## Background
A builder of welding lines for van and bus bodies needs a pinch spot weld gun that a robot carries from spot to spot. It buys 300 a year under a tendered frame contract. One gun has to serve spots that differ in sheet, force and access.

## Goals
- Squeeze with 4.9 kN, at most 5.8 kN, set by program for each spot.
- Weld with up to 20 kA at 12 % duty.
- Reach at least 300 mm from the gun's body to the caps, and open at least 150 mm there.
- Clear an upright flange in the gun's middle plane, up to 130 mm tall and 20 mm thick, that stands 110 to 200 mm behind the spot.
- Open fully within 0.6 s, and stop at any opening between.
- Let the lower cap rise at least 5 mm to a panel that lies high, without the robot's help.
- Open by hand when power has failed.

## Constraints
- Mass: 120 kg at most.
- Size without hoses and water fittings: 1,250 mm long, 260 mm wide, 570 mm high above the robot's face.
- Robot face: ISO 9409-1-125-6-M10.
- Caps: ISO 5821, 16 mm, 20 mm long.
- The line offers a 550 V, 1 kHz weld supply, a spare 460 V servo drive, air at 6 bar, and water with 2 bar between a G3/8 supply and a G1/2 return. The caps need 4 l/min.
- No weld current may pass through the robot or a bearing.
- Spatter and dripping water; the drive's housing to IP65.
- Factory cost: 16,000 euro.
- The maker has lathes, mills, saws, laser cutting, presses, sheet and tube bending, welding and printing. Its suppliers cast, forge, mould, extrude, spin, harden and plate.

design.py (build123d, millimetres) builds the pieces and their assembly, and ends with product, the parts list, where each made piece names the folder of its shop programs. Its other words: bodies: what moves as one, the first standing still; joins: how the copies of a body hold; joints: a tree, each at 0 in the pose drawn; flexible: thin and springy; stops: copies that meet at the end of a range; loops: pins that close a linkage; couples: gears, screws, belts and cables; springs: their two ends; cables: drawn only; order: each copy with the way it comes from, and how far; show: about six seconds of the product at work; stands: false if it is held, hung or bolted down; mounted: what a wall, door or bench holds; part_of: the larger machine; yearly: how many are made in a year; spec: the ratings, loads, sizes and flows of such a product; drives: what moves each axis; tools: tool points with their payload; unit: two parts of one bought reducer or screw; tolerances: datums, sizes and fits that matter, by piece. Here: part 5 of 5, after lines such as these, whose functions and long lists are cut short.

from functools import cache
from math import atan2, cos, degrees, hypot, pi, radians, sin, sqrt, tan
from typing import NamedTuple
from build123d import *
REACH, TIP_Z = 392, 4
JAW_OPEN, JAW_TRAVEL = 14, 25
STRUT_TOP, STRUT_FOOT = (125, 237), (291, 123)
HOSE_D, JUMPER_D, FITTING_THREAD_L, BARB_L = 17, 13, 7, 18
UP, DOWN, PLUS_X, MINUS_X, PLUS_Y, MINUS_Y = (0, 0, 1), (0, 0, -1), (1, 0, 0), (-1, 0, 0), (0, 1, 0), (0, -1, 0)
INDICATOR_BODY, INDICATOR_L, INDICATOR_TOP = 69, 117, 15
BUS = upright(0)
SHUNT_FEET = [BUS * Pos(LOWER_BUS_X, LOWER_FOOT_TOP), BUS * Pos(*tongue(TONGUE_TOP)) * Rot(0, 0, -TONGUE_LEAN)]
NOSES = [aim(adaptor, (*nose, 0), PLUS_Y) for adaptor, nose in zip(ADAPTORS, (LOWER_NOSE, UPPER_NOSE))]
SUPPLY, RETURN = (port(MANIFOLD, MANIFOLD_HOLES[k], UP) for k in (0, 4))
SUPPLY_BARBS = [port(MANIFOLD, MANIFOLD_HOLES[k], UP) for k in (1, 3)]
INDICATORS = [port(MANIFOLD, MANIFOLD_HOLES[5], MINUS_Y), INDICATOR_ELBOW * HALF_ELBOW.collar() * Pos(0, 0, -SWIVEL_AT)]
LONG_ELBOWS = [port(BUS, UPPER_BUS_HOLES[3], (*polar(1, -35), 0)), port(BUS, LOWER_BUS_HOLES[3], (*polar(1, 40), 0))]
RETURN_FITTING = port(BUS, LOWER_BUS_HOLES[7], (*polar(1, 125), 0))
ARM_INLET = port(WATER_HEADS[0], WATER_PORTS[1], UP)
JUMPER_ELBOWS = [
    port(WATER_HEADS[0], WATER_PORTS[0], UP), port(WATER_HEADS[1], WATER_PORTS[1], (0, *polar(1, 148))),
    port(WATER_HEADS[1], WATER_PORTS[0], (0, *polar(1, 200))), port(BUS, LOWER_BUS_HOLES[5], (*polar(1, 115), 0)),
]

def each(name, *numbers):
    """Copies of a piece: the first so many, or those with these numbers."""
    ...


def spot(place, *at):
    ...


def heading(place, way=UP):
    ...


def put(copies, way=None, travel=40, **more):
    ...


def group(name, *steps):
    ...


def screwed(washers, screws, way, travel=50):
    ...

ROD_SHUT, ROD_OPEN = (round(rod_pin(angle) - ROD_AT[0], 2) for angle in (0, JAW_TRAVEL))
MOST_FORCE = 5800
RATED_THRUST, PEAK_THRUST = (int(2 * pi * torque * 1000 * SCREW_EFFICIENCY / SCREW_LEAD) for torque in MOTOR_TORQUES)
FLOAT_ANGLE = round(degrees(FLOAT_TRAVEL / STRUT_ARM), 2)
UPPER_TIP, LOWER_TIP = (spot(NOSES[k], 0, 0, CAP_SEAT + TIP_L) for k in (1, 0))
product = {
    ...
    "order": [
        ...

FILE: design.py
        group("deck", put("Top plate-1"), put(each("Bracket dowel", 2), UP, 25), put("Strut bracket-1", UP, 20), *screwed(each("Bracket washer", 2), each("Bracket screw", 2), UP, 35),
              put("Riser-1", UP, 15), put("@manifold", UP, 15), *screwed(each("Riser washer", 2), each("Riser screw", 2), UP)),

        put("Bottom plate-1"), put(each("Adaptor dowel", 2), DOWN, 30), put("@power pack", UP, 30), *screwed(each("Transformer washer", 4), each("Transformer screw", 4), DOWN),
        put("Jumper elbow-4", PLUS_Y, 15), put("Far side plate-1", PLUS_Y), *screwed(each("Bottom plate washer", 2, 4, 6, 8), each("Bottom plate screw", 2, 4, 6, 8), DOWN),
        put("Fulcrum pin-1", MINUS_Y), put("Pivot disc-4", MINUS_Y, 160), put("@far rocker", MINUS_Y, 160), put("Pivot disc-3", MINUS_Y, 140),
        put("@lower jaw", MINUS_Y, 200), *screwed(each("Holder washer", 3, 4), each("Holder screw", 3, 4), PLUS_Y), put("Long barb-1", PLUS_Y, 80), put("Jumper elbow-1", MINUS_Y, 15),
        *screwed(each("Shunt washer", 1, 2), each("Shunt bolt", 1, 2), MINUS_X, 32),
        put("@upper jaw", MINUS_Y, 200), put("Jumper elbow-2", MINUS_Y, 15), put("Jumper elbow-3", PLUS_Y, 15),
        *screwed(each("Shunt washer", 3, 4), each("Shunt bolt", 3, 4), heading(SHUNT_FEET[1], MINUS_X), 32),
        put("@actuator", MINUS_Y, 120), *screwed(each("Actuator washer", 5, 6, 7, 8), each("Actuator screw", 5, 6, 7, 8), PLUS_Y),
        put("Link-2", UP, 60), put("@pinned link", MINUS_Y, 60), put(each("Link clip", 2), UP, 40),
        put("Pivot disc-2", MINUS_Y, 55), put("@near rocker", MINUS_Y, 55),
        *screwed(each("Holder washer", 1, 2), each("Holder screw", 1, 2), MINUS_Y), *screwed(each("Actuator washer", 4), each("Actuator screw", 4), MINUS_Y),
        put("Pivot disc-1", MINUS_Y, 30), put("Near side plate-1", MINUS_Y), *screwed(each("Bottom plate washer", 1, 3, 5, 7), each("Bottom plate screw", 1, 3, 5, 7), DOWN),
        *screwed(each("Through bolt washer", 2), each("Through bolt", 2), PLUS_Y, 180), *screwed(["Earth washer-1"], ["Earth screw-1"], PLUS_Y, 25),
        put("@deck", path=[[0, 0, 5], [0, -200, 0]]), *screwed(each("Top plate washer", 8), each("Top plate screw", 8), UP, 40),
        put("@strut", path=[[60, 0, -22], [0, -200, 0]], turn={"at": spot(BUS, *STRUT_TOP), "axis": MINUS_Y, "angle": 12}),
        put(each("Strut washer", 1, 3), MINUS_Y, 15), put("Strut head bolt-1", MINUS_Y, 160), put("Strut foot bolt-1", MINUS_Y, 60), *screwed(each("Strut washer", 2, 4), each("Strut nut", 2), PLUS_Y, 30),
        put("Nose guard-1", path=[[0, 0, 56], [-145, 0, 0], [0, 220, 0]]), *screwed(each("Guard washer", 1, 2), each("Guard screw", 1, 2), MINUS_Y, 25), *screwed(each("Guard washer", 3, 4), each("Guard screw", 3, 4), PLUS_Y, 25),
        *[put(f"Fulcrum {part}-{k}", way, 50) for k, way in ((1, MINUS_Y), (2, PLUS_Y)) for part in ("cap", "bolt")],
        put("Data plate-1", MINUS_Y, 10), put(each("Data plate screw", 2), MINUS_Y, 15), put("Return elbow-1", MINUS_Y, 70), put(each("Long elbow", 2), MINUS_Y, 80),
        put("@robot face", DOWN, 30), put(each("Adaptor screw", 4), DOWN, 45),
    ],
    "show": [
        {"move": {"rod": ROD_OPEN}, "seconds": 1}, {"move": {"rod": ROD_SHUT}, "seconds": 1.3}, {"move": {"float": FLOAT_ANGLE}, "seconds": 0.4}, {"move": {"float": 0}, "seconds": 0.4},
        {"move": {"rod": ROD_SHUT + 30}, "seconds": 0.6}, {"move": {"rod": ROD_SHUT}, "seconds": 0.6}, {"move": {"float": FLOAT_ANGLE}, "seconds": 0.4}, {"move": {"float": 0}, "seconds": 0.4},
        {"move": {"rod": 0}, "seconds": 0.9},
    ],
    "spec": {
        "grams": 106600,
        "work": [{"drive": "rod", "by": "motor", "out": "jaw", "travel": JAW_TRAVEL, "newtons": MOST_FORCE * REACH, "rated": PEAK_THRUST}],
        "loads": [{"on": f"Cap-{k + 1}", "newtons": MOST_FORCE, "way": heading(NOSES[k], DOWN), "at": tip} for k, tip in enumerate((LOWER_TIP, UPPER_TIP))],
        "flows": [{"of": "water", "bar": 4, "in": spot(inlet, 0, 0, -FITTING_THREAD_L - 2), "out": spot(outlet, 0, 0, -FITTING_THREAD_L - 2), "bore": bore}
                  for inlet, outlet, bore in (
                      *[(SUPPLY, barb, 4) for barb in SUPPLY_BARBS], *[(indicator * Pos(0, 0, INDICATOR_BODY), RETURN, 4) for indicator in INDICATORS],
                      (*LONG_ELBOWS, 4), (JUMPER_ELBOWS[3], RETURN_FITTING, 3), (ARM_INLET, JUMPER_ELBOWS[0], 3), (*JUMPER_ELBOWS[1:3], 3))],
        "mates": [["Robot adaptor-1", "PCD 125"], ["Manifold-1", "G1/2"], ["Manifold-1", "G3/8"]],
    },
}
